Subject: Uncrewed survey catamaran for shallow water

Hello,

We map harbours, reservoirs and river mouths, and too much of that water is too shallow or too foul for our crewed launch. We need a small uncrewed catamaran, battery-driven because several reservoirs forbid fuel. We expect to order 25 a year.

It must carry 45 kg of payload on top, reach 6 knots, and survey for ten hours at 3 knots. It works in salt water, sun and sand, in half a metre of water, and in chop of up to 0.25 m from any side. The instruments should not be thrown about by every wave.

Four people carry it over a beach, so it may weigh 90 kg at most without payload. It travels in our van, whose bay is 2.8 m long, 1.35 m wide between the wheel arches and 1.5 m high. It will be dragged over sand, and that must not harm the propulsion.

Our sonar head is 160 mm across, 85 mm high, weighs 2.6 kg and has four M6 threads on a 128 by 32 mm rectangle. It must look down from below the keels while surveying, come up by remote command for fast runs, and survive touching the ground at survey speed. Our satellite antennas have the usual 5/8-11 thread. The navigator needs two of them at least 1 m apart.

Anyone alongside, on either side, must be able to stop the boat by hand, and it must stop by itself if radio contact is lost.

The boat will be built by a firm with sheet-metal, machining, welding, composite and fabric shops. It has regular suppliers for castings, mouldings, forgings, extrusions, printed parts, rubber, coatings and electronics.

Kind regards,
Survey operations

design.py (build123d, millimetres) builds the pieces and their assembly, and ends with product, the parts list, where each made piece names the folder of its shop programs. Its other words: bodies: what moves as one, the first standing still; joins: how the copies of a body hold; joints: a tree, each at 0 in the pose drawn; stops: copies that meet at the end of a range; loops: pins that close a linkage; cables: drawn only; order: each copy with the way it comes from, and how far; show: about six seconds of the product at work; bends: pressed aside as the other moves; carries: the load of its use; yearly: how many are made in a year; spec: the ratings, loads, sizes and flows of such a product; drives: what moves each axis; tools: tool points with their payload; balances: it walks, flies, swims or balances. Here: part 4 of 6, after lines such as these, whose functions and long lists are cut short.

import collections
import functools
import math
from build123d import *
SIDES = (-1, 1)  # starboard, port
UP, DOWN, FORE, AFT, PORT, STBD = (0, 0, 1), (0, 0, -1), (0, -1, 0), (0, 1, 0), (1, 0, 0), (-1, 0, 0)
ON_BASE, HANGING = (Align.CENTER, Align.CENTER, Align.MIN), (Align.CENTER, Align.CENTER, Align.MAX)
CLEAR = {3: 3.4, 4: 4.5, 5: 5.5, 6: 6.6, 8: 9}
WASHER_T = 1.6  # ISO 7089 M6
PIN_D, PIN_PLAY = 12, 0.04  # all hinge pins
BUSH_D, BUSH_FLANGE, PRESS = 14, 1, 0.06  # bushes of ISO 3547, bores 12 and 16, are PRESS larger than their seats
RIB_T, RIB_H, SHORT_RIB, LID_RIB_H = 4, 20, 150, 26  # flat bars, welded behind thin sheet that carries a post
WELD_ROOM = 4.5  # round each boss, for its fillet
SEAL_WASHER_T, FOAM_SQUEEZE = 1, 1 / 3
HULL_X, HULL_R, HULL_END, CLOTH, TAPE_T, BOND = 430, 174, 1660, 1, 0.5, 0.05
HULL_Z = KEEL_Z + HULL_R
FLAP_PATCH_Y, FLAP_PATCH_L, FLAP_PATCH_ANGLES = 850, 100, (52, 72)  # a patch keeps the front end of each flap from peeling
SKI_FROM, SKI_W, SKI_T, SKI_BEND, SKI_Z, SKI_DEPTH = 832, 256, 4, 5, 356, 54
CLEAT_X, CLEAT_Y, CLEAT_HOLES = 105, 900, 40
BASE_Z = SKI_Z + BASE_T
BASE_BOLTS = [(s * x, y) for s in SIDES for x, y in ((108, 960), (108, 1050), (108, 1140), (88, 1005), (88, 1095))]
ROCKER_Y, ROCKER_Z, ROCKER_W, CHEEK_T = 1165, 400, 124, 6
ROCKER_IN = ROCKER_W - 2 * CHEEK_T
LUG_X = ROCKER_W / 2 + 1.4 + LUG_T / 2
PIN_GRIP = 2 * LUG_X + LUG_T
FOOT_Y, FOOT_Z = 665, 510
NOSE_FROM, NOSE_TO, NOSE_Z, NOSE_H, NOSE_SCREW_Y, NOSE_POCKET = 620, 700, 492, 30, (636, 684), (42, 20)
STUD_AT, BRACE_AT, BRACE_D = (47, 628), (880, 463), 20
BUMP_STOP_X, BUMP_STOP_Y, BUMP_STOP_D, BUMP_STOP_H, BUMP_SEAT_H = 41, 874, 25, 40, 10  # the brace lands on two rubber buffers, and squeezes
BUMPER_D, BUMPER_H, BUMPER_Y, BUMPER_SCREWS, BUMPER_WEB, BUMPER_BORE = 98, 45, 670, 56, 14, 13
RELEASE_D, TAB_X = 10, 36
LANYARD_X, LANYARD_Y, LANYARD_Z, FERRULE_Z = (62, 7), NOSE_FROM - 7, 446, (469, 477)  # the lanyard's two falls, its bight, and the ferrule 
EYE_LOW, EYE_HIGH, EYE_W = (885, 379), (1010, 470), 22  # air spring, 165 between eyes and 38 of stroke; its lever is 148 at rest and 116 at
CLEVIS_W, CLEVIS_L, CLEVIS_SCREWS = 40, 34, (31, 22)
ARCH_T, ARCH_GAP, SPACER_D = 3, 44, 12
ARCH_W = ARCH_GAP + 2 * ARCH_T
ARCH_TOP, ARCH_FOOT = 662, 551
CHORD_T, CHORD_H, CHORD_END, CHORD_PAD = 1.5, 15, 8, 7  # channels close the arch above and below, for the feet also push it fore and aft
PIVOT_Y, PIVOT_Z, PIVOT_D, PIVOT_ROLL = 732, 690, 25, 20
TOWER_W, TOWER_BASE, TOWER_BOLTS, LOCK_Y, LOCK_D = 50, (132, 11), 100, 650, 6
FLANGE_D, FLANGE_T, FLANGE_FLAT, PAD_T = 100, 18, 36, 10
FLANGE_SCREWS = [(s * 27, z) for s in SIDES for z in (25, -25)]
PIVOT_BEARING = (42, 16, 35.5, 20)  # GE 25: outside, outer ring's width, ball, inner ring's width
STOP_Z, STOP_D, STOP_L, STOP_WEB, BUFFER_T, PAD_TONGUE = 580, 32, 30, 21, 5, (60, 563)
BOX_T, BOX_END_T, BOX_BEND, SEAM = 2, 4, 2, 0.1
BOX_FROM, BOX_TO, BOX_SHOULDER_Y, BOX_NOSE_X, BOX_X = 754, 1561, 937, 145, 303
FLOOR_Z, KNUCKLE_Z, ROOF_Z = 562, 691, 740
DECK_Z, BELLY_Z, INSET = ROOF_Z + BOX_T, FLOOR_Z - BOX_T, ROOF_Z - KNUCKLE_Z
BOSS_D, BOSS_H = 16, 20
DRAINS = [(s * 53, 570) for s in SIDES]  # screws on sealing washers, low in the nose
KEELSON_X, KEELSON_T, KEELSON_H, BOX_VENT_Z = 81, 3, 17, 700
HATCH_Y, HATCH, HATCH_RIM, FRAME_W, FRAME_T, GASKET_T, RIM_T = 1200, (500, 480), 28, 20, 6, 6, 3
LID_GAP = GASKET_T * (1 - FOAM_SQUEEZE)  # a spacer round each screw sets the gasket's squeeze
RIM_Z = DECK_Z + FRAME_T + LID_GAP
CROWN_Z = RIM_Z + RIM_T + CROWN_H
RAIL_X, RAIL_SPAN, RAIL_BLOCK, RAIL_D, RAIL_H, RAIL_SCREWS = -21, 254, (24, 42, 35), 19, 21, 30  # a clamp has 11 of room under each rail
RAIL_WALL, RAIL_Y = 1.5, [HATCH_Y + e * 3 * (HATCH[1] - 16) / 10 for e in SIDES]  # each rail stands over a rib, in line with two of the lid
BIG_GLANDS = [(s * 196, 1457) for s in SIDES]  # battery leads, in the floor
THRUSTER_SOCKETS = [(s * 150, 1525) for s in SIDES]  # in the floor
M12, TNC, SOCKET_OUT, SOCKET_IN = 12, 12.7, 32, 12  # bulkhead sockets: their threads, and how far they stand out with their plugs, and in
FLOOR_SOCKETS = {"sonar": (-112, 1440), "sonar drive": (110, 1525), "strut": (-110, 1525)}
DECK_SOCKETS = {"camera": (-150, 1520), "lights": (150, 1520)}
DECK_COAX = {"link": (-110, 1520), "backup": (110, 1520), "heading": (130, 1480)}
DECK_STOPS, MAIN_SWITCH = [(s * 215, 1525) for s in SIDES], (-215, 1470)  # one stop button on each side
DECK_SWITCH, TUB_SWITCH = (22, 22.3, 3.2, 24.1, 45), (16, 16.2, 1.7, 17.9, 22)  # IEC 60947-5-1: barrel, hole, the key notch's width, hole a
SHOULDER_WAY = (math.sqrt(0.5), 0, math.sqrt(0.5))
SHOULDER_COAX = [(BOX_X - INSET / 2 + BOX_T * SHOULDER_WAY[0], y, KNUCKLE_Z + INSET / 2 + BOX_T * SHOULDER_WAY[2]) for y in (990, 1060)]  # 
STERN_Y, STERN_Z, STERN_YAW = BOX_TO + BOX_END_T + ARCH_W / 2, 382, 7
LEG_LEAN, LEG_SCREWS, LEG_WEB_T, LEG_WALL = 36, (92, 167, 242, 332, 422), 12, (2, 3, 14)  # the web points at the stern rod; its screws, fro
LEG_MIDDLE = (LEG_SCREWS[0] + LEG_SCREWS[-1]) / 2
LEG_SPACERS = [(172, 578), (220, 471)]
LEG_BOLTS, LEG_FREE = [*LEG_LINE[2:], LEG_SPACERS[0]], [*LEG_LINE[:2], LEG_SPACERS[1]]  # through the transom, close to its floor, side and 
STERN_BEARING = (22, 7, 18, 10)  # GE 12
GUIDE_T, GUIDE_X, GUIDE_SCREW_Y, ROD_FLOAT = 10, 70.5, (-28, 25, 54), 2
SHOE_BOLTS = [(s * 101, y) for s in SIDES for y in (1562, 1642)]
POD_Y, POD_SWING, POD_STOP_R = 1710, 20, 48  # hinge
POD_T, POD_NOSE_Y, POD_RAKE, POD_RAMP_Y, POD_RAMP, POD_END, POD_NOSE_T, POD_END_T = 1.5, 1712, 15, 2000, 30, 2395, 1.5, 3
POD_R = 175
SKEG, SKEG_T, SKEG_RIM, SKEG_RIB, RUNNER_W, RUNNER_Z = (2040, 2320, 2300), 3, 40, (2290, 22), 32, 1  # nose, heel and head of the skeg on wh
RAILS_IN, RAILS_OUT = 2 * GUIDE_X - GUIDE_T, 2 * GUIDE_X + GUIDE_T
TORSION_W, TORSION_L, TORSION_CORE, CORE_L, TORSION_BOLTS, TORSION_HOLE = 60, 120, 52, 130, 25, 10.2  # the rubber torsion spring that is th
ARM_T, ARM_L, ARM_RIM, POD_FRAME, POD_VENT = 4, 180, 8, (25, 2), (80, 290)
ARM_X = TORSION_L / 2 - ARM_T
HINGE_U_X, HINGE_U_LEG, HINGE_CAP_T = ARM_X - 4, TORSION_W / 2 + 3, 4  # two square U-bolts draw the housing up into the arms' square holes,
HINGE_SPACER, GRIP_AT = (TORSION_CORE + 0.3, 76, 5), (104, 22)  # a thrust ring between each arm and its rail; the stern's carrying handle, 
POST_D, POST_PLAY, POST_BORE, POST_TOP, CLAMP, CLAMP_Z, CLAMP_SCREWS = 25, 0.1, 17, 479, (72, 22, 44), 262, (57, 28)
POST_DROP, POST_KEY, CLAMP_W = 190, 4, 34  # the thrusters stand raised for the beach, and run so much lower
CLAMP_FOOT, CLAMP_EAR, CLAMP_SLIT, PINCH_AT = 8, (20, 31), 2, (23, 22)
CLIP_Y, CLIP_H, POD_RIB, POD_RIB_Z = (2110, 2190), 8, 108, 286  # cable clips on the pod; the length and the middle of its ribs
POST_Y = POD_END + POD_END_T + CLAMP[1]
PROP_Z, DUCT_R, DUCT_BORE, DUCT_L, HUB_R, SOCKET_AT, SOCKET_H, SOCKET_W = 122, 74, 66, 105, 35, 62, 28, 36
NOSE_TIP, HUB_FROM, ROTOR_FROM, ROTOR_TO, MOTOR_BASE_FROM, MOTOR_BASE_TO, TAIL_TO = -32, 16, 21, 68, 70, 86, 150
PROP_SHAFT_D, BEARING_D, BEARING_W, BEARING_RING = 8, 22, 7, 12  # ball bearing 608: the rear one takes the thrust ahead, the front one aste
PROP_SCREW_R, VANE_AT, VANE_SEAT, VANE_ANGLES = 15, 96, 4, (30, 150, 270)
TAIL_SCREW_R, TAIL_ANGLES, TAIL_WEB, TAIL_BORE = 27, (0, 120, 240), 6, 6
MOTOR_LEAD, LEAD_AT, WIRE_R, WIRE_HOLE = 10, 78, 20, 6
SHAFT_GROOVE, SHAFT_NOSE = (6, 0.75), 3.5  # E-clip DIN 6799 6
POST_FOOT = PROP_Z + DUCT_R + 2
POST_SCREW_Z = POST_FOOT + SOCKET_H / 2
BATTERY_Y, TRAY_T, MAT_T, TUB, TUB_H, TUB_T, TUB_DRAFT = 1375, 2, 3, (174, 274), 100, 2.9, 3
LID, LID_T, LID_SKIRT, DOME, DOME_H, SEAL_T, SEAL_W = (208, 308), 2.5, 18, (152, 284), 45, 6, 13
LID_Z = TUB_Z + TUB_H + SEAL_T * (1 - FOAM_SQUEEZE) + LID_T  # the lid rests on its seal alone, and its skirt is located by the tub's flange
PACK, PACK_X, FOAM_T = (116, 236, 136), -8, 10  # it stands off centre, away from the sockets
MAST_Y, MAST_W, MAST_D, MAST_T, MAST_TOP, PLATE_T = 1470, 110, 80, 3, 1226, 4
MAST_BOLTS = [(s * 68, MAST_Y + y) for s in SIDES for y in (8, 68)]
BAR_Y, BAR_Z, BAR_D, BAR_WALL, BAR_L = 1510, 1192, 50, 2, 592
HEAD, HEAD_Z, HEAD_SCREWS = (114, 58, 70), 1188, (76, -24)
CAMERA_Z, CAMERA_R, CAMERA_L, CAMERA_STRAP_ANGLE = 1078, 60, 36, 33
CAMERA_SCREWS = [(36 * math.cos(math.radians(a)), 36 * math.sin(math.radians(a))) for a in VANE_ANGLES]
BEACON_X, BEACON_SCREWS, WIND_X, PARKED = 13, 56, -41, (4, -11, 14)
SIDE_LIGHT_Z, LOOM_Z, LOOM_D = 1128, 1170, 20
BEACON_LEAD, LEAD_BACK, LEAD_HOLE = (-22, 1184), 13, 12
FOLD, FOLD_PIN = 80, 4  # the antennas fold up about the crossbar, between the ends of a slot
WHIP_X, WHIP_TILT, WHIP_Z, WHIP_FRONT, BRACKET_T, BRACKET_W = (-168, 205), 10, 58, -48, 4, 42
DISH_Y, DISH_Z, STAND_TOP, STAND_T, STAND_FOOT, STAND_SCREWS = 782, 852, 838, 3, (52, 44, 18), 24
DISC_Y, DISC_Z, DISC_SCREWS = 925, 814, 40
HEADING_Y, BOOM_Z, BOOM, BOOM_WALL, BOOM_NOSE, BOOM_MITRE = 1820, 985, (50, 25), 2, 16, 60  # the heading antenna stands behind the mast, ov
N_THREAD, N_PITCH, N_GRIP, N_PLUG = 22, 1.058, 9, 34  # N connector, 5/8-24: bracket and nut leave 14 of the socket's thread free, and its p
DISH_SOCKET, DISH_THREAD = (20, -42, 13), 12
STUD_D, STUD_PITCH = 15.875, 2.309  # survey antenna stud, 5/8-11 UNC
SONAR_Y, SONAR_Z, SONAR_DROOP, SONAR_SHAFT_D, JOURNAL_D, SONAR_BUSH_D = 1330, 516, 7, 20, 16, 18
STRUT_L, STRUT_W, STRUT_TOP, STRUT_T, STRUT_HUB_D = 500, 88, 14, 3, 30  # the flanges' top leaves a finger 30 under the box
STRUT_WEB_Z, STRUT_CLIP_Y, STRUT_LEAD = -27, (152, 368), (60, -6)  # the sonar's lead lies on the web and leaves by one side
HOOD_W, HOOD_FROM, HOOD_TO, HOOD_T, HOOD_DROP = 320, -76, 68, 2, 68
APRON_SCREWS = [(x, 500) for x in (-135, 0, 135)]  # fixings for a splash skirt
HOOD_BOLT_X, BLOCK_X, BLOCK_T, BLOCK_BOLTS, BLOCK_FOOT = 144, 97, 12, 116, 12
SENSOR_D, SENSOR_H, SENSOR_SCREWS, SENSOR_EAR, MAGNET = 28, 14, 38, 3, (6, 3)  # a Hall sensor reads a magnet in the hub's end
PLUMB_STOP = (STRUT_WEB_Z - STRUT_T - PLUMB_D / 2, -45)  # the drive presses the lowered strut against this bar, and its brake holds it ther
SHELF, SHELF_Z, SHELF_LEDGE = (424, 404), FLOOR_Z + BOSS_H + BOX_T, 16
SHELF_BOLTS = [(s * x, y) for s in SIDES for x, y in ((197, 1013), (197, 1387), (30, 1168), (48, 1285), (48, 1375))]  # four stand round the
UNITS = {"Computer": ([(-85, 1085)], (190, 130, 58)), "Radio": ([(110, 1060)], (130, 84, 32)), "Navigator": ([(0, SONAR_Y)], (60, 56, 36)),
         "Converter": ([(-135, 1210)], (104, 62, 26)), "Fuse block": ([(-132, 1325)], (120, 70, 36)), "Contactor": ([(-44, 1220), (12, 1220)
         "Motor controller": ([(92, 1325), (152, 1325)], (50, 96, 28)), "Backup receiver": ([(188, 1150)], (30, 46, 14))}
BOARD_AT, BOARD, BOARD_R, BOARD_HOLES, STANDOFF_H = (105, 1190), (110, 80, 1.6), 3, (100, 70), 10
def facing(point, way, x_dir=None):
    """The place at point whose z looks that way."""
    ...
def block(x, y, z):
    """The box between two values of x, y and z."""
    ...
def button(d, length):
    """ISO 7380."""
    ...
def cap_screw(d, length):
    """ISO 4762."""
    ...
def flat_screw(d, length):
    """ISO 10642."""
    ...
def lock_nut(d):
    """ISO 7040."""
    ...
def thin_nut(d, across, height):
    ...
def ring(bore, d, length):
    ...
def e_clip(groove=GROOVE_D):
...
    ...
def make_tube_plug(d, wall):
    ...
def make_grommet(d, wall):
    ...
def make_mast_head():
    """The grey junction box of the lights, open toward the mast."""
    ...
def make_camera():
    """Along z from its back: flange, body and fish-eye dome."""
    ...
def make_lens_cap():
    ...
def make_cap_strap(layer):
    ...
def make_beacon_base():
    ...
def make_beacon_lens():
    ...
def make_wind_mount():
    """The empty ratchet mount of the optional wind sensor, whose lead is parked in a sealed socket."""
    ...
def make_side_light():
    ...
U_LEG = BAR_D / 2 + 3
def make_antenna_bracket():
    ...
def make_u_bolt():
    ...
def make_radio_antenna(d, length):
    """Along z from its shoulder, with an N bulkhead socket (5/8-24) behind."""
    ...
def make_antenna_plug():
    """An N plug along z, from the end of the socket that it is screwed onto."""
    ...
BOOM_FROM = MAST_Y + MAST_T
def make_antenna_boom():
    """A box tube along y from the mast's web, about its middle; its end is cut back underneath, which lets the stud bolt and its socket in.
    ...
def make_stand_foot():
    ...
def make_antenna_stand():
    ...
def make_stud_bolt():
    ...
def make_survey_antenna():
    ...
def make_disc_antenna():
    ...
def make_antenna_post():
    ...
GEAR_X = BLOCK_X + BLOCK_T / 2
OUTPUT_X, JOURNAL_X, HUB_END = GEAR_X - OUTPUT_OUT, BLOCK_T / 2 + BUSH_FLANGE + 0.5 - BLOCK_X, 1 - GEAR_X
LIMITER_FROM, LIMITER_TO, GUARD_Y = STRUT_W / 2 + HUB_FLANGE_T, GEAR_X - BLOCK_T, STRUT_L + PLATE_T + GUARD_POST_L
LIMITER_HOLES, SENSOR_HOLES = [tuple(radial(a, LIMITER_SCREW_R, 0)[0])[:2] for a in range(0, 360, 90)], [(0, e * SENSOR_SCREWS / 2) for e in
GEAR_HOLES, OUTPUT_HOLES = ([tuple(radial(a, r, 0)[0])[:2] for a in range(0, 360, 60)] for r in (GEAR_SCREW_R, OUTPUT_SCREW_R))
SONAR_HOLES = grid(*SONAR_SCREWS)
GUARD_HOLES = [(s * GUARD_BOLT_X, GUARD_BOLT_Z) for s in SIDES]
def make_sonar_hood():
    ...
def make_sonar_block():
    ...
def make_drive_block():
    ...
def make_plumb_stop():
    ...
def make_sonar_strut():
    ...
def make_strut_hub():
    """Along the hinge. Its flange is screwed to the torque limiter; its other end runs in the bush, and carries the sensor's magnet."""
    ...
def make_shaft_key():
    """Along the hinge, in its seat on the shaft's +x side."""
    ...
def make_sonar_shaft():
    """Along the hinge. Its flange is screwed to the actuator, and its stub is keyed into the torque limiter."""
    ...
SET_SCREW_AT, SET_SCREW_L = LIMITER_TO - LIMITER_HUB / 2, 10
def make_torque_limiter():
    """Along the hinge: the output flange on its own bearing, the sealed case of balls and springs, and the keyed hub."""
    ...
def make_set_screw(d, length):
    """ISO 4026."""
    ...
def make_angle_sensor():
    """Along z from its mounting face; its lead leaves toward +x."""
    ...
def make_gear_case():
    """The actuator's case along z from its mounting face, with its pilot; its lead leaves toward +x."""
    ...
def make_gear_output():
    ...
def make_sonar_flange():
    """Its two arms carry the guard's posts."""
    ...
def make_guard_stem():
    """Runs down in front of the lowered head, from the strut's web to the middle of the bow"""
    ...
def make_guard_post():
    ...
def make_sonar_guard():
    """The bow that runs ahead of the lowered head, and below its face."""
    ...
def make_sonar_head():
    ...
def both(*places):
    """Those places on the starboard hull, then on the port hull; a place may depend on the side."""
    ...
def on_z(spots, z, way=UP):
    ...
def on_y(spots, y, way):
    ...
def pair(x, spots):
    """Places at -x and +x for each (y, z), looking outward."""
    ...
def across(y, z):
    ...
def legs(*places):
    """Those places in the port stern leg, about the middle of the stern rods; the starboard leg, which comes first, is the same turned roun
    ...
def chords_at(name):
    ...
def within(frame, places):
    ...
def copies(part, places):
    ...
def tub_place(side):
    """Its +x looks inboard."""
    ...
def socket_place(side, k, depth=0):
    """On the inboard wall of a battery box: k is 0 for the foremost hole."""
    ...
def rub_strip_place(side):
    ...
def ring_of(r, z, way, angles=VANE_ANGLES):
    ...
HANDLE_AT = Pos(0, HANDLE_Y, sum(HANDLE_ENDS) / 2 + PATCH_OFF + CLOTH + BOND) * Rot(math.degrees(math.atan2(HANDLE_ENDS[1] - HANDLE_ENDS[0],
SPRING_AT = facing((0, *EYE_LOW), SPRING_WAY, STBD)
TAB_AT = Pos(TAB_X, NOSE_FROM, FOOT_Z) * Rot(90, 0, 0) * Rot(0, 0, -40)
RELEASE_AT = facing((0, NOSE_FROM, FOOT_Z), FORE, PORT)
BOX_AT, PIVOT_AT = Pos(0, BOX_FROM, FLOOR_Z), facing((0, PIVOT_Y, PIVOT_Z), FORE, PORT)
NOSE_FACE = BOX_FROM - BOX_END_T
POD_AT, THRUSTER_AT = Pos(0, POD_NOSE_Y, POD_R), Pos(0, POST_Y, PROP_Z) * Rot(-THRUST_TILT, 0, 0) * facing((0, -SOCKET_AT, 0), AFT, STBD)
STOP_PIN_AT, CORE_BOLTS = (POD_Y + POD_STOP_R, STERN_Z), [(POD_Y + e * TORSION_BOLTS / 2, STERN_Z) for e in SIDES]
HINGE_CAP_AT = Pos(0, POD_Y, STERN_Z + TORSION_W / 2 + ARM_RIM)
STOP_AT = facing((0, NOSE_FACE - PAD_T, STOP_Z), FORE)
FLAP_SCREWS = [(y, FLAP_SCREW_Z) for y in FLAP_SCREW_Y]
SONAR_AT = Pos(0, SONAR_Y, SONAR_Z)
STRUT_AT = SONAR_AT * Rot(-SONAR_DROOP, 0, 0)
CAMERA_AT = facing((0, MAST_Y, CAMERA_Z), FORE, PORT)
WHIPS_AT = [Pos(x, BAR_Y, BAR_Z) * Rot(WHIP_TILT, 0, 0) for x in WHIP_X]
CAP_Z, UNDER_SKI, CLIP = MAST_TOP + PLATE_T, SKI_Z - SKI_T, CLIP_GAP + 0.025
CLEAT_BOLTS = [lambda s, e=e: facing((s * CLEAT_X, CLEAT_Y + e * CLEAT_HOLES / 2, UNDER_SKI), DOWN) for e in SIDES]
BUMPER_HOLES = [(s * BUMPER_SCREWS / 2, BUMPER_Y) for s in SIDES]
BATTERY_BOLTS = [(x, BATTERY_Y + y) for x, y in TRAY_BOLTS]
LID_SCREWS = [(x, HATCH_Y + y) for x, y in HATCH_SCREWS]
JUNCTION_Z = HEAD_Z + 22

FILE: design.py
ARCH_SCREWS_AT = on_y(ARCH_HOLES, FOOT_Y + ARCH_W / 2, AFT) + on_y(ARCH_HOLES + PEG_HOLES, FOOT_Y - ARCH_W / 2, FORE)
BEARINGS_AT = within(THRUSTER_AT, [Pos(0, 0, z) for z in (TUBE_FROM, MOTOR_BASE_TO - BEARING_W)])
HINGE_AT, BOOM_TOP = STRUT_AT * across(0, 0), BOOM_Z + BOOM[1] / 2
SENSOR_AT = SONAR_AT * facing((-GEAR_X, 0, 0), STBD, AFT)
STUD_NUT_H = DISH_Z - STAND_TOP
HEADING_Z = BOOM_TOP + STUD_NUT_H
SIGNAL_SOCKETS_AT = on_z(FLOOR_SOCKETS.values(), BELLY_Z, DOWN) + on_z(DECK_SOCKETS.values(), DECK_Z)
COAX_SOCKETS_AT = on_z(DECK_COAX.values(), DECK_Z) + [facing(spot, SHOULDER_WAY) for spot in SHOULDER_COAX]
BEHIND_SHEET = facing((0, 0, -BOX_T), DOWN)
N_PLUGS_AT = [*[at * facing((0, WHIP_FRONT + BRACKET_T - N_THREAD, WHIP_Z), FORE) for at in WHIPS_AT], Pos(-DISH_THREAD, DISH_Y, DISH_Z) * facing(DISH_SOCKET, STBD)]

if __name__ == "__main__":
    unit = lambda name, fins=0: copies(make_unit(name, fins), [Pos(x, y, SHELF_Z) for x, y in UNITS[name][0]])
    assembly = Compound(children=[
        Pos(-HULL_X, 0, 0) * make_skin(1),  # Starboard skin-1
        Pos(HULL_X, 0, 0) * make_skin(-1),  # Port skin-1
        *copies(make_sleeve(GIRTH_TAPE), both(Pos())),  # Girth tape
        *copies(make_sleeve(TUBE_TAPE), both(Pos())),  # Tube tape
        *copies(make_sleeve(RIM_FILLER), both(Pos())),  # Rim filler
        *copies(make_sleeve(DOUBLER), both(Pos())),  # Ski doubler
        *copies(make_sleeve(KEEL_STRIP), both(Pos())),  # Keel strip
        *copies(make_sleeve(CROWN_LAP), both(Pos())),  # Crown lap
        *copies(make_gore(KEEL_LAP), both(Pos())),  # Keel lap
        *copies(make_gore(FOREFOOT_PATCH), both(Pos())),  # Forefoot patch
        *copies(make_gore(SIDE_GORES[-1]), both(RAKED)),  # Starboard gore
        *copies(make_gore(SIDE_GORES[1]), both(RAKED)),  # Port gore
        *copies(make_gore(BOTTOM_GORE), both(RAKED)),  # Bottom gore
        *copies(make_gore(TOP_TAPE), both(RAKED)),  # Top tape
        *copies(make_gore(LINING_TAPE), both(RAKED)),  # Lining tape
        *copies(make_gore(SEAM_TAPE), both(RAKED)),  # Seam tape
        *copies(make_gore(CHAFE_PATCH), both(RAKED)),  # Chafe patch
        *copies(make_gore(CROWN_TAPE), both(Pos())),  # Crown tape
        *copies(make_gore(BOW_CAP), both(Pos())),  # Bow cap
        *copies(make_bow_disc(), both(facing((0, -BOND, sum(hull_lines(0)) / 2), FORE))),  # Bow disc
        *copies(make_gore(HANDLE_PATCH), both(Pos())),  # Handle patch
        *copies(make_handle_strap(), both(HANDLE_AT)),  # Handle strap
        *copies(make_handle_grip(), both(HANDLE_AT)),  # Handle grip
        *copies(make_flap(), both(Pos(0, FLAP_Y, HULL_Z) * Rot(0, 0, 180), Pos(0, FLAP_Y, HULL_Z))),  # Hull flap
        *copies(make_sleeve(FLAP_PATCH), both(Pos(0, 2 * FLAP_PATCH_Y, 0) * Rot(0, 0, 180), Pos())),  # Flap patch
        *copies(make_stern_plate(), both(facing((0, HULL_END, HULL_Z), FORE))),  # Stern plate
        *copies(make_valve("fill"), both(lambda s: valve_place("fill", -s))),  # Fill valve
        *copies(make_valve("relief"), both(lambda s: valve_place("relief", -s))),  # Relief valve
        *copies(make_ski(), both(Pos(0, SKI_FROM, SKI_Z))),  # Ski
        *copies(ring(4.3, 9, 0.8), both(*pair(SKI_W / 2 + CLOTH, FLAP_SCREWS))),  # Flap washer
        *copies(button(4, 6), both(*pair(SKI_W / 2 + CLOTH + 0.8, FLAP_SCREWS))),  # Flap screw
        *copies(make_cleat(), both(lambda s: Pos(s * CLEAT_X, CLEAT_Y, SKI_Z))),  # Cleat
        *copies(button(5, 16), both(*CLEAT_BOLTS)),  # Cleat screw
        *copies(button(5, 40), both(lambda s: facing((-s * CLEAT_X, CLEAT_Y - CLEAT_HOLES / 2, UNDER_SKI), DOWN))),  # Bonding stud
        *copies(lock_nut(5), both(lambda s: Pos(-s * CLEAT_X, CLEAT_Y - CLEAT_HOLES / 2, SKI_Z))),  # Bonding nut
        *copies(make_rocker_base(), both(Pos(0, ROCKER_Y, SKI_Z))),  # Rocker base
        *copies(make_rocker_lug(), both(*[Pos(s * LUG_X, ROCKER_Y, BASE_Z) for s in SIDES])),  # Rocker lug
        *copies(make_clevis(), both(Pos(0, EYE_LOW[0], BASE_Z))),  # Clevis
        *copies(flat_screw(5, 16), both(*on_z(LUG_HOLES, SKI_Z, DOWN))),  # Lug screw
        *copies(flat_screw(5, 12), both(*on_z(CLEVIS_HOLES, SKI_Z, DOWN))),  # Clevis screw
        *copies(ring(CLEAR[5], BUMP_STOP_D, BUMP_SEAT_H), both(*on_z(BUMP_HOLES, BASE_Z))),  # Bump seat
        *copies(make_bump_stop(), both(*on_z(BUMP_HOLES, BASE_Z + BUMP_SEAT_H))),  # Bump stop
        *copies(flat_screw(5, 20), both(*on_z(BUMP_HOLES, SKI_Z, DOWN))),  # Bump screw
        *copies(button(6, 20), both(*on_z(BASE_BOLTS + SHOE_BOLTS, BASE_Z))),  # Ski bolt
        *copies(lock_nut(6), both(*on_z(BASE_BOLTS + SHOE_BOLTS, UNDER_SKI, DOWN))),  # Ski nut
        *copies(make_cross_pin(), both(across(ROCKER_Y, ROCKER_Z))),  # Cross pin
        *copies(e_clip(), both(*pair(PIN_GRIP / 2 + CLIP, [(ROCKER_Y, ROCKER_Z)]), *pair(CLEVIS_W / 2 + CLIP, [EYE_LOW]))),  # Rocker clip
        *copies(make_clevis_pin(), both(across(*EYE_LOW))),  # Clevis pin
        *copies(make_rocker_cheek(), both(Pos(-ROCKER_W / 2, ROCKER_Y, ROCKER_Z), Pos(ROCKER_IN / 2, ROCKER_Y, ROCKER_Z))),  # Rocker cheek
        *copies(bush(PIN_D, BUSH_D, 20, CHEEK_T), both(*pair(ROCKER_W / 2, [(ROCKER_Y, ROCKER_Z)]))),  # Rocker bush
        *copies(make_rocker_nose(), both(Pos(0, FOOT_Y, NOSE_Z))),  # Rocker nose
        *copies(make_rocker_brace(), both(Pos(-ROCKER_IN / 2, 0, 0) * across(*BRACE_AT))),  # Rocker brace
        *copies(make_spring_bridge(), both(BRIDGE_AT)),  # Spring bridge
        *copies(button(6, 16), both(*pair(ROCKER_W / 2, CHEEK_SCREWS))),  # Cheek screw
        *copies(cap_screw(5, 8), both(*on_z(both_sides([STUD_AT]), NOSE_Z, DOWN))),  # Nose screw
        *copies(make_clevis_pin(), both(across(*EYE_HIGH))),  # Spring pin
        *copies(e_clip(), both(*pair(CLEVIS_W / 2 + CLIP, [EYE_HIGH]))),  # Spring clip
        *copies(make_spring_damper(), both(SPRING_AT)),  # Air spring damper
        *copies(make_spring_can(), both(SPRING_AT)),  # Air spring can
        *copies(make_bumper(), both(facing((0, BUMPER_Y, NOSE_Z), DOWN, PORT))),  # Bumper
        *copies(ring(6.4, 12, WASHER_T), both(*on_z(BUMPER_HOLES, NOSE_Z - BUMPER_WEB, DOWN))),  # Bumper washer
        *copies(cap_screw(6, 30), both(*on_z(BUMPER_HOLES, NOSE_Z - BUMPER_WEB - WASHER_T, DOWN))),  # Bumper screw
        *copies(make_release_pin(), both(RELEASE_AT)),  # Release pin
        *copies(make_lanyard_tab(), both(TAB_AT)),  # Lanyard tab
        *copies(button(4, 8), both(TAB_AT * Pos(0, 0, 1))),  # Tab screw
        *copies(ring(1.6, 4, 8), both(*[Pos(x, LANYARD_Y, z) for x, z in zip(LANYARD_X, FERRULE_Z)])),  # Lanyard ferrule
        *copies(make_stern_shoe(), both(Pos(0, STERN_Y, SKI_Z))),  # Stern shoe
        *copies(make_guide_rail(), both(*[Pos(s * GUIDE_X, STERN_Y, STERN_Z) for s in SIDES])),  # Guide rail
        *copies(make_ball_housing(), both(Pos(0, STERN_Y, STERN_Z))),  # Ball housing
        *copies(flat_screw(5, 16), both(*on_z(SHOE_HOLES[:-2], SKI_Z, DOWN))),  # Rail screw
        *copies(flat_screw(5, 12), both(*on_z(SHOE_HOLES[-2:], SKI_Z, DOWN))),  # Housing screw
        *copies(spherical_outer(*STERN_BEARING), both(across(STERN_Y, STERN_Z))),  # Stern bearing race
        *copies(spherical_inner(PIN_D, *STERN_BEARING[2:]), both(across(STERN_Y, STERN_Z))),  # Stern bearing ball
        *copies(make_retainer(), both(Pos(STERN_BEARING[1] / 2, 0, 0) * across(STERN_Y, STERN_Z))),  # Bearing retainer
        *copies(make_stern_rod(), both(across(STERN_Y, STERN_Z))),  # Stern rod
        *copies(e_clip(), both(*[Pos(0, STERN_Y, STERN_Z) * Rot(90, 0, 0) * p for p in pair(ROD_GRIP / 2 + CLIP, [(0, 0)])])),  # Rod clip
        *copies(make_stern_yoke(), both(Pos(0, STERN_Y, STERN_Z))),  # Stern yoke
        *copies(make_yoke_bush(), both(*pair(0, [(STERN_Y, STERN_Z)]))),  # Yoke bush
        *copies(make_stern_truss(), legs(Pos(0, -ARCH_GAP / 2, 0), Pos(0, ARCH_W / 2, 0))),  # Stern truss
        *copies(make_stern_web(), legs(Pos(HULL_X, 0, 0) * Rot(0, -90 - LEG_LEAN, 0) * Pos(LEG_MIDDLE, 0, 0))),  # Stern web
        *copies(make_stern_spacer(), on_y(both_sides(LEG_SPACERS), STERN_Y - ARCH_GAP / 2, AFT)),  # Stern spacer
        *copies(button(6, 16), on_y(both_sides(LEG_FREE + LEG_YOKE), STERN_Y - ARCH_W / 2, FORE)),  # Leg screw
        *copies(button(6, 16), on_y(both_sides(LEG_BOLTS + LEG_FREE + LEG_YOKE), STERN_Y + ARCH_W / 2, AFT)),  # Stern screw
        *copies(ring(6.2, 11, SEAL_WASHER_T), on_y(both_sides(LEG_BOLTS), BOX_TO, FORE)),  # Transom seal
        *copies(button(6, 20), on_y(both_sides(LEG_BOLTS), BOX_TO - SEAL_WASHER_T, FORE)),  # Transom screw
        Pos(0, FOOT_Y - ARCH_GAP / 2, PIVOT_Z) * make_arch_plate(),  # Arch front plate-1
        Pos(0, FOOT_Y + ARCH_W / 2, PIVOT_Z) * make_arch_plate(rear=True),  # Arch rear plate-1
        *copies(make_arch_chord("upper"), chords_at("upper")),  # Upper chord
        *copies(make_arch_chord("lower"), chords_at("lower")),  # Lower chord
        *copies(make_arch_spacer(), on_y(ARCH_SPACER_HOLES, FOOT_Y - ARCH_GAP / 2 + CHORD_T, AFT)),  # Arch spacer
        *copies(make_roll_peg(), on_y(PEG_HOLES, FOOT_Y - ARCH_GAP / 2, AFT)),  # Roll peg
        *copies(ring(6.4, 12, WASHER_T), ARCH_SCREWS_AT),  # Arch washer
        *copies(button(6, 16), [at * Pos(0, 0, WASHER_T) for at in ARCH_SCREWS_AT]),  # Arch screw
        *copies(make_tip_block(), both(Pos(0, FOOT_Y, ARCH_FOOT))),  # Tip block
        Pos(0, FOOT_Y, ARCH_TOP) * make_key_block(),  # Key block-1
        *copies(make_foot_collar(), both(facing((0, FOOT_Y, ARCH_FOOT), DOWN, PORT))),  # Foot collar
        *copies(make_rod_end(), both(Pos(0, FOOT_Y, FOOT_Z))),  # Rod end
        *copies(spherical_inner(RELEASE_D, 20, NOSE_POCKET[1] - 0.2, 12.5), both(facing((0, FOOT_Y, FOOT_Z), FORE))),  # Rod end ball
        Pos(0, FOOT_Y, PIVOT_Z) * make_pivot_tower(),  # Pivot tower-1
        *copies(button(6, 25), on_z([(s * TOWER_BOLTS / 2, FOOT_Y) for s in SIDES], ARCH_TOP + TOWER_BASE[1])),  # Tower screw
        PIVOT_AT * make_pivot_shaft(),  # Pivot shaft-1
        PIVOT_AT * Pos(0, 0, PIVOT_BEARING[3] / 2) * make_pivot_sleeve(),  # Pivot sleeve-1
        Pos(0, LOCK_Y, PIVOT_Z) * make_lock_pin(),  # Lock pin-1
        Pos(0, LOCK_Y, PIVOT_Z) * make_lock_bail(),  # Lock bail-1
        PIVOT_AT * spherical_inner(PIVOT_D, *PIVOT_BEARING[2:]),  # Pivot bearing ball-1
        PIVOT_AT * spherical_outer(*PIVOT_BEARING),  # Pivot bearing race-1
        facing((0, NOSE_FACE - PAD_T, PIVOT_Z), FORE, PORT) * make_pivot_flange(),  # Pivot flange-1
        facing((0, NOSE_FACE, PIVOT_Z), FORE, PORT) * make_pivot_pad(),  # Pivot pad-1
        *copies(flat_screw(6, 25), on_y([(x, PIVOT_Z + z) for x, z in FLANGE_SCREWS], NOSE_FACE - PAD_T - FLANGE_T, FORE)),  # Flange screw
        STOP_AT * make_roll_stop(),  # Roll stop-1
        STOP_AT * Pos(0, 0, 1) * ring(STOP_D + 0.1, STOP_D + 2 * BUFFER_T, STOP_L - 2),  # Roll buffer-1
        STOP_AT * Pos(0, 0, STOP_WEB) * cap_screw(8, 30),  # Stop screw-1
        *copies(ring(5.2, 10, SEAL_WASHER_T), on_y(DRAINS, NOSE_FACE, FORE)),  # Drain seal
        *copies(button(5, 8), on_y(DRAINS, NOSE_FACE - SEAL_WASHER_T, FORE)),  # Drain screw
        Pos(0, BOX_FROM, BELLY_Z) * make_box_floor(),  # Box floor-1
        BOX_AT * make_box_nose(),  # Box nose-1
        Pos(0, BOX_TO + BOX_END_T, FLOOR_Z) * make_box_transom(),  # Box transom-1
        BOX_AT * make_box_cheek(-1),  # Starboard box cheek-1
        BOX_AT * make_box_cheek(1),  # Port box cheek-1
        BOX_AT * make_box_side(-1),  # Starboard box side-1
        BOX_AT * make_box_side(1),  # Port box side-1
        Pos(0, BOX_FROM, ROOF_Z) * make_box_deck(),  # Box deck-1
        *copies(make_boss(), on_z(BLOCK_HOLES + HOOD_HOLES, FLOOR_Z, DOWN) + on_z(SHELF_BOLTS, FLOOR_Z + BOSS_H)),  # Floor boss
        *copies(make_boss(), on_z(DECK_HOLES, ROOF_Z)),  # Deck boss
        *copies(make_rib(SHORT_RIB), [Pos(0, y, ROOF_Z) for y in (STAND_HOLES[1][1] + BOSS_D / 2 + WELD_ROOM + RIB_T, DISC_Y - BOSS_D / 2 - WELD_ROOM)]),  # Deck rib
        *copies(make_keelson(), [Pos(x, BOX_FROM, FLOOR_Z) for x in (-KEELSON_X - KEELSON_T, KEELSON_X)]),  # Keelson
        facing((0, BOX_TO + BOX_END_T, BOX_VENT_Z), AFT) * make_panel_cap(),  # Box vent-1
        facing((0, BOX_TO, BOX_VENT_Z), FORE) * thin_nut(20, 25, 5),  # Vent nut-1
        Pos(0, HATCH_Y, DECK_Z) * make_hatch_frame(),  # Hatch frame-1
        Pos(0, HATCH_Y, DECK_Z + FRAME_T) * make_hatch_gasket(),  # Hatch gasket-1
        *copies(ring(4.3, 8, LID_GAP), on_z(LID_SCREWS, DECK_Z + FRAME_T)),  # Lid spacer
        Pos(0, HATCH_Y, RIM_Z) * make_lid_rim(),  # Lid rim-1
        Pos(0, HATCH_Y, CROWN_Z) * make_lid_crown(),  # Lid crown-1
        *copies(make_lid_rib(), [Pos(0, y + RIB_T / 2, CROWN_Z) for y in RAIL_Y]),  # Lid rib
        *copies(button(4, 12), on_z(LID_SCREWS, RIM_Z + RIM_T)),  # Lid screw
        *copies(make_rail_block(), [Pos(x, y, CROWN_Z + BOX_T) for x, y in RAIL_FEET]),  # Payload block
        *copies(make_rail_tube(), [Pos(RAIL_X - (RAIL_SPAN + RAIL_BLOCK[0]) / 2, 0, 0) * across(y, CROWN_Z + BOX_T + RAIL_H) for y in RAIL_Y]),  # Payload rail
        *copies(make_tube_plug(RAIL_D, RAIL_WALL), within(Pos(RAIL_X, 0, CROWN_Z + BOX_T), pair((RAIL_SPAN + RAIL_BLOCK[0]) / 2, [(y, RAIL_H) for y in RAIL_Y]))),  # Rail plug
        *copies(ring(5.2, 10, SEAL_WASHER_T), on_z(RAIL_HOLES, CROWN_Z, DOWN)),  # Payload seal
        *copies(button(5, 12), on_z(RAIL_HOLES, CROWN_Z - SEAL_WASHER_T, DOWN)),  # Payload screw
        *copies(gland(20, 10), on_z(BIG_GLANDS, BELLY_Z, DOWN)),  # Power gland
        *copies(make_power_socket(), on_z(THRUSTER_SOCKETS, BELLY_Z, DOWN)),  # Thruster socket
        *copies(thin_nut(20, 25, 5), on_z(BIG_GLANDS + THRUSTER_SOCKETS, FLOOR_Z)),  # Floor nut
        *copies(bulkhead_socket(M12), SIGNAL_SOCKETS_AT),  # Signal socket
        *copies(thin_nut(M12, 16, 4), [at * BEHIND_SHEET for at in SIGNAL_SOCKETS_AT]),  # Signal nut
        *copies(bulkhead_socket(TNC), COAX_SOCKETS_AT),  # Coax socket
        *copies(thin_nut(TNC, 16, 3), [at * BEHIND_SHEET for at in COAX_SOCKETS_AT]),  # Coax nut
        *copies(make_stop_button(DECK_SWITCH, 40), on_z(DECK_STOPS, DECK_Z)),  # Deck stop button
        Pos(*MAIN_SWITCH, DECK_Z) * make_main_switch(),  # Main switch-1
        *copies(thin_nut(DECK_SWITCH[0], 26, 4), on_z([MAIN_SWITCH, *DECK_STOPS], ROOF_Z, DOWN)),  # Switch nut
        Pos(0, HATCH_Y, SHELF_Z - BOX_T) * make_electronics_tray(),  # Electronics tray-1
        *copies(button(5, 10), on_z(SHELF_BOLTS, SHELF_Z)),  # Tray screw
        *unit("Computer", 17),  # Computer
        *unit("Radio"),  # Radio
        *unit("Navigator"),  # Navigator
        *unit("Converter"),  # Converter
        *unit("Fuse block"),  # Fuse block
        *unit("Contactor"),  # Contactor
        *unit("Motor controller"),  # Motor controller
        *unit("Backup receiver"),  # Backup receiver
        *copies(button(4, 8), on_z(UNIT_HOLES, SHELF_Z - BOX_T, DOWN)),  # Unit screw
        *copies(ring(3, 4.2, STANDOFF_H), on_z(BOARD_POSTS, SHELF_Z - BOX_T)),  # Board standoff
        Pos(*BOARD_AT, SHELF_Z - BOX_T + STANDOFF_H) * make_control_board(),  # Control board-1
        *copies(button(3, 8), on_z(BOARD_POSTS, SHELF_Z - BOX_T + STANDOFF_H + BOARD[2])),  # Board screw
        *copies(make_pod_shell(), both(POD_AT)),  # Pod shell
        *copies(make_pod_nose(), both(POD_AT)),  # Pod nose
        *copies(make_pod_ramp(), both(POD_AT)),  # Pod ramp
        *copies(make_pod_transom(), both(POD_AT)),  # Pod transom
        *copies(make_pod_skeg(), both(Pos(-SKEG_T / 2, POD_RAMP_Y, 0))),  # Pod skeg
        *copies(make_skeg_runner(), both(Pos(0, (SKEG[0] + SKEG[1]) / 2, RUNNER_Z))),  # Skeg runner
        *copies(make_skeg_rib(), both(Pos(0, POD_RAMP_Y, 0) * Rot(POD_RAMP, 0, 0) * Pos(0, (SKEG_RIB[0] - POD_RAMP_Y) / math.cos(math.radians(POD_RAMP)), 0))),  # Skeg rib

        *copies(make_boss(), both(*on_y(CLAMP_HOLES, POD_END, AFT))),  # Pod boss
        *copies(make_pod_arm(), both(Pos(-ARM_X - ARM_T, POD_Y, STERN_Z), Pos(ARM_X, POD_Y, STERN_Z))),  # Pod arm
        *copies(make_pod_frame(), both(facing((0, POD_Y + ARM_L - 4, POD_R), FORE))),  # Pod frame
        *copies(make_rib(POD_RIB), both(*[facing((s * ((CLAMP_SCREWS[0] + BOSS_D + RIB_T) / 2 + WELD_ROOM) - RIB_T / 2, POD_END, POD_RIB_Z), AFT, DOWN) for s in SIDES])),  # Pod rib
        *copies(make_vent_boss(), both(*on_y([POD_VENT], POD_END, AFT))),  # Vent boss
        *copies(make_pod_vent(), both(*on_y([POD_VENT], POD_END + POD_END_T, AFT))),  # Pod vent
        *copies(make_torsion_housing(), both(across(POD_Y, STERN_Z))),  # Hinge housing
        *copies(make_torsion_core(), both(across(POD_Y, STERN_Z))),  # Hinge core
        *copies(make_hinge_u_bolt(), both(*[Pos(s * HINGE_U_X, POD_Y, STERN_Z) for s in SIDES])),  # Hinge U-bolt
        *copies(make_hinge_cap(), both(HINGE_CAP_AT)),  # Hinge cap
        *copies(lock_nut(6), both(*within(HINGE_CAP_AT, on_z(HINGE_U_HOLES, HINGE_CAP_T)))),  # Hinge nut
        *copies(make_hinge_spacer(), both(*pair(TORSION_L / 2, [(POD_Y, STERN_Z)]))),  # Hinge spacer
        *copies(make_rocker_brace(), both(Pos(-ARM_X, POD_Y, STERN_Z) * across(*GRIP_AT))),  # Stern handle
        *copies(button(6, 16), both(*within(Pos(0, POD_Y, STERN_Z), pair(ARM_X + ARM_T, [GRIP_AT])))),  # Handle screw
        *copies(make_hinge_shim(), both(*[facing((s * CORE_L / 2, POD_Y, STERN_Z), (s, 0, 0), AFT) for s in SIDES])),  # Hinge shim
        *copies(cap_screw(10, 25), both(*pair(RAILS_OUT / 2, CORE_BOLTS))),  # Hinge screw
        *copies(make_stop_pin(), both(across(*STOP_PIN_AT))),  # Stop pin
        *copies(e_clip(), both(*pair(RAILS_OUT / 2 + CLIP, [STOP_PIN_AT]))),  # Pod clip
        *copies(make_rub_strip(), both(rub_strip_place)),  # Rub strip
        *copies(make_cable_clip(MOTOR_LEAD, on_pod=True), both(*[Pos(0, y, 2 * POD_R) for y in CLIP_Y])),  # Cable clip
        *copies(make_post_clamp(), both(Pos(0, POST_Y, CLAMP_Z))),  # Post clamp
        *copies(cap_screw(5, 20), both(*on_y(CLAMP_HOLES, POD_END + POD_END_T + CLAMP_FOOT, AFT))),  # Clamp screw
        *copies(cap_screw(5, 20), both(*[facing((CLAMP_EAR[0] / 2, POST_Y + PINCH_AT[0], CLAMP_Z + e * PINCH_AT[1] / 2), PORT) for e in SIDES])),  # Pinch screw
        *copies(button(POST_KEY, 8), both(facing((CLAMP_W / 2, POST_Y, CLAMP_Z), PORT))),  # Key screw
        *copies(make_tube_plug(POST_D, (POST_D - POST_BORE) / 2), both(Pos(0, POST_Y, POST_TOP))),  # Post plug
        *copies(make_thruster_post(), both(Pos(0, POST_Y, POST_FOOT))),  # Thruster post
        *copies(button(5, 12), both(*pair(SOCKET_W / 2, [(POST_Y, POST_SCREW_Z)]))),  # Post screw
        *copies(make_duct(), both(THRUSTER_AT)),  # Duct
        *copies(make_tail_cone(), both(THRUSTER_AT)),  # Tail cone
        *copies(tapping_screw(3.5, 16), both(*[THRUSTER_AT * facing(*radial(a, DUCT_R - VANE_SEAT, VANE_AT)) for a in VANE_ANGLES])),  # Vane screw
        *copies(make_motor_base(), both(THRUSTER_AT)),  # Motor base
        *copies(cap_screw(3, 12), both(*within(THRUSTER_AT, ring_of(TAIL_SCREW_R, MOTOR_BASE_TO + TAIL_WEB, UP, TAIL_ANGLES)))),  # Tail screw
        *copies(make_bearing_outer(), both(*BEARINGS_AT)),  # Bearing outer ring
        *copies(make_bearing_inner(), both(*BEARINGS_AT)),  # Bearing inner ring
        *copies(make_stator(), both(THRUSTER_AT)),  # Thruster stator
        *copies(make_rotor(), both(THRUSTER_AT)),  # Thruster rotor
        *copies(make_propeller_shaft(), both(THRUSTER_AT)),  # Propeller shaft
        *copies(e_clip(SHAFT_GROOVE[0]), both(THRUSTER_AT * facing((0, 0, ROTOR_FROM - 0.02), DOWN, PORT))),  # Rotor clip
        *copies(ring(PROP_SHAFT_D + 0.1, 14, 1), both(THRUSTER_AT * Pos(0, 0, MOTOR_BASE_TO))),  # Shaft washer
        *copies(ring(PROP_SHAFT_D, 18, 9), both(THRUSTER_AT * Pos(0, 0, MOTOR_BASE_TO + 1))),  # Shaft collar
        Pos(-HULL_X, 0, 0) * THRUSTER_AT * make_propeller(1),  # Starboard propeller-1
        Pos(HULL_X, 0, 0) * THRUSTER_AT * make_propeller(-1),  # Port propeller-1
        *copies(button(3, 10), both(*within(THRUSTER_AT, ring_of(PROP_SCREW_R, HUB_FROM, DOWN)))),  # Propeller screw
        *copies(make_battery_tray(), both(Pos(0, BATTERY_Y, SKI_Z))),  # Battery tray
        *copies(button(5, 16), both(*on_z(BATTERY_BOLTS, SKI_Z + TRAY_T))),  # Battery bolt
        *copies(lock_nut(5), both(*on_z(BATTERY_BOLTS, UNDER_SKI, DOWN))),  # Battery nut
        *copies(make_battery_mat(), both(Pos(0, BATTERY_Y, SKI_Z + TRAY_T))),  # Battery mat
        *copies(make_battery_tub(), both(tub_place)),  # Battery tub
        *copies(make_pack_cradle(), both(lambda s: tub_place(s) * Pos(0, 0, TUB_T))),  # Pack cradle
        *copies(make_battery_pack(), both(lambda s: tub_place(s) * Pos(PACK_X, 0, TUB_T))),  # Battery pack
        *copies(make_battery_gasket(), both(Pos(0, BATTERY_Y, LID_Z - LID_T - SEAL_T))),  # Battery gasket
        *copies(make_battery_lid(), both(Pos(0, BATTERY_Y, LID_Z))),  # Battery lid
        *copies(make_battery_strap(), both(Pos(0, BATTERY_Y, SKI_Z))),  # Battery strap
        *copies(make_panel_cap(), both(lambda s: socket_place(s, 0))),  # Battery vent
        Pos(-HULL_X, 0, 0) * socket_place(-1, 1) * make_blanking_plug(),  # Blanking plug-1
        Pos(HULL_X, 0, 0) * socket_place(1, 1) * make_stop_button(TUB_SWITCH, 28),  # Stop button-1
        *copies(make_power_socket(), both(lambda s: socket_place(s, 2))),  # Power socket
        *copies(thin_nut(20, 25, 5), both(*[lambda s, k=k: socket_place(s, k, TUB_T) for k in (0, 2)])),  # Socket nut
        *copies(thin_nut(TUB_SWITCH[0], 19, 4), both(lambda s: socket_place(s, 1, TUB_T))),  # Button nut
        Pos(0, MAST_Y, DECK_Z) * make_mast_foot(),  # Mast foot-1
        Pos(0, MAST_Y, MAST_FOOT) * make_mast(),  # Mast-1
        Pos(0, MAST_Y, MAST_TOP) * make_mast_cap(),  # Mast cap-1
        Pos(0, BOOM_FROM, BOOM_Z) * make_antenna_boom(),  # Antenna boom-1
        *copies(button(5, 16), on_z(MAST_BOLTS + DISC_HOLES, MAST_FOOT)),  # Deck screw
        Pos(0, BAR_Y, BAR_Z) * Rot(0, 90, 0) * make_crossbar(),  # Crossbar-1
        *copies(make_tube_plug(BAR_D, BAR_WALL), pair(BAR_L / 2, [(BAR_Y, BAR_Z)])),  # Bar plug
        facing((0, MAST_Y + MAST_T, BAR_Z), AFT) * ring(6.4, 14, BAR_Y - BAR_D / 2 - MAST_Y - MAST_T),  # Bar spacer-1
        facing((0, MAST_Y, LOOM_Z), FORE) * make_grommet(LOOM_D, MAST_T),  # Loom grommet-1
        facing((BEACON_LEAD[0], MAST_Y, BEACON_LEAD[1]), FORE) * make_grommet(LEAD_HOLE, MAST_T),  # Lead grommet-1
        Pos(BEACON_LEAD[0], MAST_Y + LEAD_BACK, CAP_Z) * make_grommet(LEAD_HOLE, PLATE_T),  # Cap grommet-1
        facing((0, MAST_Y, BAR_Z), FORE) * cap_screw(6, 75),  # Bar bolt-1
        facing((0, BAR_Y + BAR_D / 2, BAR_Z), AFT) * lock_nut(6),  # Bar nut-1
        Pos(0, MAST_Y, HEAD_Z) * make_mast_head(),  # Mast head-1
        *copies(cap_screw(3, 12), on_y(HEAD_HOLES, MAST_Y - 8, FORE)),  # Head screw
        Pos(0, MAST_Y, JUNCTION_Z) * block((-30, 30), (-36, 0), (-7, 7)),  # Lamp terminal-1
        CAMERA_AT * make_camera(),  # Camera-1
        *copies(button(4, 10), on_y([(x, CAMERA_Z + z) for x, z in CAMERA_SCREWS], MAST_Y + MAST_T, AFT)),  # Camera screw
        CAMERA_AT * Pos(0, 0, CAMERA_L) * make_lens_cap(),  # Lens cap-1
        CAMERA_AT * Pos(0, 0, CAMERA_L) * Rot(0, 0, -CAMERA_STRAP_ANGLE) * make_cap_strap(0),  # Inner cap strap-1
        CAMERA_AT * Pos(0, 0, CAMERA_L) * Rot(0, 0, CAMERA_STRAP_ANGLE) * make_cap_strap(1),  # Outer cap strap-1
        Pos(BEACON_X, BAR_Y, CAP_Z) * make_beacon_base(),  # Beacon base-1
        Pos(BEACON_X, BAR_Y, CAP_Z) * make_beacon_lens(),  # Beacon lens-1
        *copies(button(3, 8), on_z(BEACON_HOLES, CAP_Z + 4)),  # Beacon screw
        Pos(WIND_X, BAR_Y, CAP_Z) * make_wind_mount(),  # Wind mount-1
        Pos(WIND_X, BAR_Y, CAP_Z + 5) * button(4, 10),  # Wind screw-1
        *copies(make_side_light(), pair(MAST_W / 2, [(BAR_Y, SIDE_LIGHT_Z)])),  # Side light
        *copies(make_antenna_bracket(), WHIPS_AT),  # Antenna bracket
        *copies(button(FOLD_PIN, 8), [at * Pos(0, 0, BAR_D / 2 + BRACKET_T) for at in WHIPS_AT]),  # Fold pin
        *copies(make_u_bolt(), WHIPS_AT),  # U-bolt
        *copies(lock_nut(6), [at * Pos(0, e * U_LEG, BAR_D / 2 + BRACKET_T) for at in WHIPS_AT for e in SIDES]),  # U-bolt nut
        WHIPS_AT[0] * facing((0, WHIP_FRONT + BRACKET_T, WHIP_Z), AFT) * make_radio_antenna(34, 290),  # Link antenna-1
        WHIPS_AT[1] * facing((0, WHIP_FRONT + BRACKET_T, WHIP_Z), AFT) * make_radio_antenna(28, 230),  # Backup antenna-1
        *copies(thin_nut(STUD_D, 19, 4), [at * facing((0, WHIP_FRONT, WHIP_Z), FORE) for at in WHIPS_AT]),  # Antenna nut
        *copies(make_antenna_plug(), N_PLUGS_AT),  # Antenna plug
        Pos(0, DISH_Y, DECK_Z) * make_stand_foot(),  # Stand foot-1
        *copies(cap_screw(5, 30), on_z(STAND_HOLES, DECK_Z + STAND_FOOT[2])),  # Foot screw
        Pos(0, DISH_Y, DECK_Z) * make_antenna_stand(),  # Antenna stand-1
        *copies(button(5, 12), pair(STAND_FOOT[0] / 2 + STAND_T + 0.1, [(y, DECK_Z + STAND_FOOT[2] / 2) for _, y in STAND_HOLES])),  # Stand screw
        *copies(make_stud_bolt(), [facing(spot, DOWN) for spot in ((0, DISH_Y, STAND_TOP - STAND_T), (0, HEADING_Y, BOOM_TOP - BOOM_WALL))]),  # Stud bolt
        *copies(thin_nut(STUD_D, 23.8, STUD_NUT_H), [Pos(0, DISH_Y, STAND_TOP), Pos(0, HEADING_Y, BOOM_TOP)]),  # Stud nut
        Pos(0, DISH_Y, DISH_Z) * make_survey_antenna(),  # Survey antenna-1
        Pos(0, DISC_Y, DECK_Z) * make_antenna_post(),  # Antenna post-1
        Pos(0, DISC_Y, DISC_Z) * make_disc_antenna(),  # Disc antenna-1
        Pos(0, HEADING_Y, HEADING_Z) * make_disc_antenna(),  # Heading antenna-1
        SONAR_AT * make_sonar_hood(),  # Sonar hood-1
        *copies(button(5, 12), on_z(HOOD_HOLES, BELLY_Z - HOOD_T, DOWN)),  # Hood screw
        *copies(button(5, 10), on_y(APRON_SCREWS, SONAR_Y + HOOD_FROM, FORE)),  # Apron screw
        *copies(lock_nut(5), on_y(APRON_SCREWS, SONAR_Y + HOOD_FROM + HOOD_T, AFT)),  # Apron nut
        SONAR_AT * Pos(-BLOCK_X, 0, 0) * make_sonar_block(),  # Sonar block-1
        SONAR_AT * Pos(BLOCK_X, 0, 0) * make_drive_block(),  # Drive block-1
        SONAR_AT * Pos(BLOCK_T / 2 - BLOCK_X, 0, 0) * across(*PLUMB_STOP) * make_plumb_stop(),  # Plumb stop-1
        *copies(button(6, 20), within(SONAR_AT, pair(GEAR_X, [PLUMB_STOP]))),  # Plumb screw
        *copies(cap_screw(5, 25), on_z(BLOCK_HOLES, BELLY_Z - HOOD_T - BLOCK_FOOT, DOWN)),  # Block screw
        SONAR_AT * facing((BLOCK_T / 2 - BLOCK_X, 0, 0), PORT) * bush(JOURNAL_D, SONAR_BUSH_D, 24, BLOCK_T - BUSH_FLANGE),  # Sonar bush-1
        SONAR_AT * facing((GEAR_X, 0, 0), PORT, AFT) * make_gear_case(),  # Sonar gear motor-1
        HINGE_AT * Pos(0, 0, GEAR_X) * make_gear_output(),  # Sonar gear output-1
        *copies(flat_screw(5, 20), [SONAR_AT * facing((GEAR_X - BLOCK_T, y, z), STBD) for y, z in GEAR_HOLES]),  # Gear screw
        STRUT_AT * make_sonar_strut(),  # Sonar strut-1
        HINGE_AT * make_strut_hub(),  # Strut hub-1
        HINGE_AT * make_sonar_shaft(),  # Sonar shaft-1
        *copies(flat_screw(5, 20), within(HINGE_AT, on_z(OUTPUT_HOLES, LIMITER_TO, DOWN))),  # Output screw
        HINGE_AT * make_shaft_key(),  # Shaft key-1
        HINGE_AT * make_torque_limiter(),  # Torque limiter-1
        HINGE_AT * facing((0, 0.01 - SONAR_SHAFT_D / 2 - SET_SCREW_L, SET_SCREW_AT), FORE) * make_set_screw(5, SET_SCREW_L),  # Set screw-1
        *copies(cap_screw(6, 16), within(HINGE_AT, on_z(LIMITER_HOLES, STRUT_W / 2, DOWN))),  # Limiter screw
        HINGE_AT * Pos(0, 0, HUB_END) * Cylinder(MAGNET[0] / 2, MAGNET[1], align=ON_BASE),  # Sensor magnet-1
        SENSOR_AT * make_angle_sensor(),  # Angle sensor-1
        *copies(button(4, 12), within(SENSOR_AT, on_z(SENSOR_HOLES, SENSOR_EAR))),  # Sensor screw
        *copies(make_cable_clip(6), [STRUT_AT * Pos(0, y, STRUT_WEB_Z) for y in STRUT_CLIP_Y]),  # Strut clip
        STRUT_AT * facing((-STRUT_W / 2, *STRUT_LEAD), STBD) * make_grommet(LOOM_D, STRUT_T),  # Strut grommet-1
        STRUT_AT * Pos(0, STRUT_L + PLATE_T, 0) * make_sonar_flange(),  # Sonar flange-1
        STRUT_AT * Pos(-PLATE_T / 2, 0, 0) * make_guard_stem(),  # Guard stem-1
        *copies(make_guard_post(), within(STRUT_AT, on_y(GUARD_HOLES, STRUT_L + PLATE_T, AFT))),  # Guard post
        STRUT_AT * Pos(0, GUARD_Y + PLATE_T, 0) * make_sonar_guard(),  # Sonar guard-1
        *copies(button(6, 16), within(STRUT_AT, on_y(GUARD_HOLES, STRUT_L, FORE) + on_y(GUARD_HOLES, GUARD_Y + PLATE_T, AFT))),  # Guard bolt
        STRUT_AT * facing((0, STRUT_L + PLATE_T, 0), AFT, PORT) * make_sonar_head(),  # Sonar head-1
        *copies(button(6, 16), within(STRUT_AT, on_y(SONAR_HOLES, STRUT_L, FORE))),  # Sonar screw
    ])


# ---------------------------------------------------------------- parts list: name, count, and what it is

SHEET, BAR, STAINLESS = "aluminium 5052-H32", "aluminium 6061-T6", "stainless steel 316"
YELLOW, BLACK, BRONZE, SILVER, POD_GREY, CASE_GREY = "#f0c010 plastic", "#1c1d1f paint", "#8a8270 paint", "#c4c5c0 paint", "#c9cbcb paint", "#8e9294 plastic"
RUBBER, PLASTIC, STEEL, ANODISED, MAST_GREY = "black rubber", "black plastic", "stainless steel", "#1c1d1f anodised", "#77746c paint"
PARTS, COUNT = {}, {}


def made(name, count, material, finish, folder=None, **more):
    PARTS[name], COUNT[name] = {"folder": (folder or name).lower().replace(" ", "_"), "material": material, "finish": finish, **more}, count


def bought(name, count, what, finish=STEEL, **more):
    PARTS[name], COUNT[name] = {"bought": what, "finish": finish, **more}, count


def thread(male, d, pitch, spots, z0, z1):
    return [{"male": male, "d": d, "pitch": pitch, "from": [x, y, z0], "to": [x, y, z1]} for x, y in spots]


AXIS = [(0, 0)]
# "fabric" is polyurethane-coated polyester in the hulls and woven webbing in the straps; "foam" is closed-cell EPDM sponge
for name in ("Starboard skin", "Port skin"):
    made(name, 1, "fabric", YELLOW)
GORES = ("Starboard gore", "Port gore", "Bottom gore")
HULL_CLOTH = (*GORES, "Top tape", "Lining tape", "Seam tape", "Crown tape", "Girth tape", "Tube tape", "Rim filler", "Ski doubler", "Bow cap", "Bow disc", "Chafe patch", "Handle patch", "Handle strap",
              "Keel strip", "Forefoot patch", "Keel lap", "Crown lap")
for name in HULL_CLOTH:
    made(name, 2, "fabric", YELLOW)
for name in ("Hull flap", "Flap patch"):
    made(name, 4, "fabric", YELLOW)
for name, count in {"Ski": 2, "Battery tray": 2, "Stern plate": 2, "Sonar hood": 1, "Sonar guard": 1}.items():
    made(name, count, SHEET, BLACK)
for name, count in {"Rocker base": 2, "Rocker lug": 4, "Clevis": 2, "Rocker cheek": 4, "Rocker nose": 2, "Rocker brace": 2, "Roll peg": 2, "Roll stop": 1, "Stern shoe": 2, "Guide rail": 4, "Ball housing": 2,
                    "Spring bridge": 2, "Stern yoke": 2, "Stern truss": 4, "Stern web": 2, "Arch spacer": len(ARCH_SPACER_HOLES), "Tip block": 2, "Key block": 1, "Foot collar": 2, "Pivot tower": 1, "Pivot flange": 1,
                    "Payload block": len(RAIL_FEET), "Payload rail": 2, "Post clamp": 2, "Thruster post": 2, "Motor base": 2, "Crossbar": 1, "Stand foot": 1, "Sonar block": 1, "Drive block": 1, "Plumb stop": 1, "Pivot shaft": 1}.items():
    made(name, count, BAR, ANODISED)
for name, count in {"Strut hub": 1, "Sonar shaft": 1, "Guard post": 2}.items():
    made(name, count, BAR, ANODISED)
for name in ("Sonar strut", "Sonar flange", "Guard stem"):
    made(name, 1, SHEET, ANODISED)
made("Antenna boom", 1, BAR, MAST_GREY)
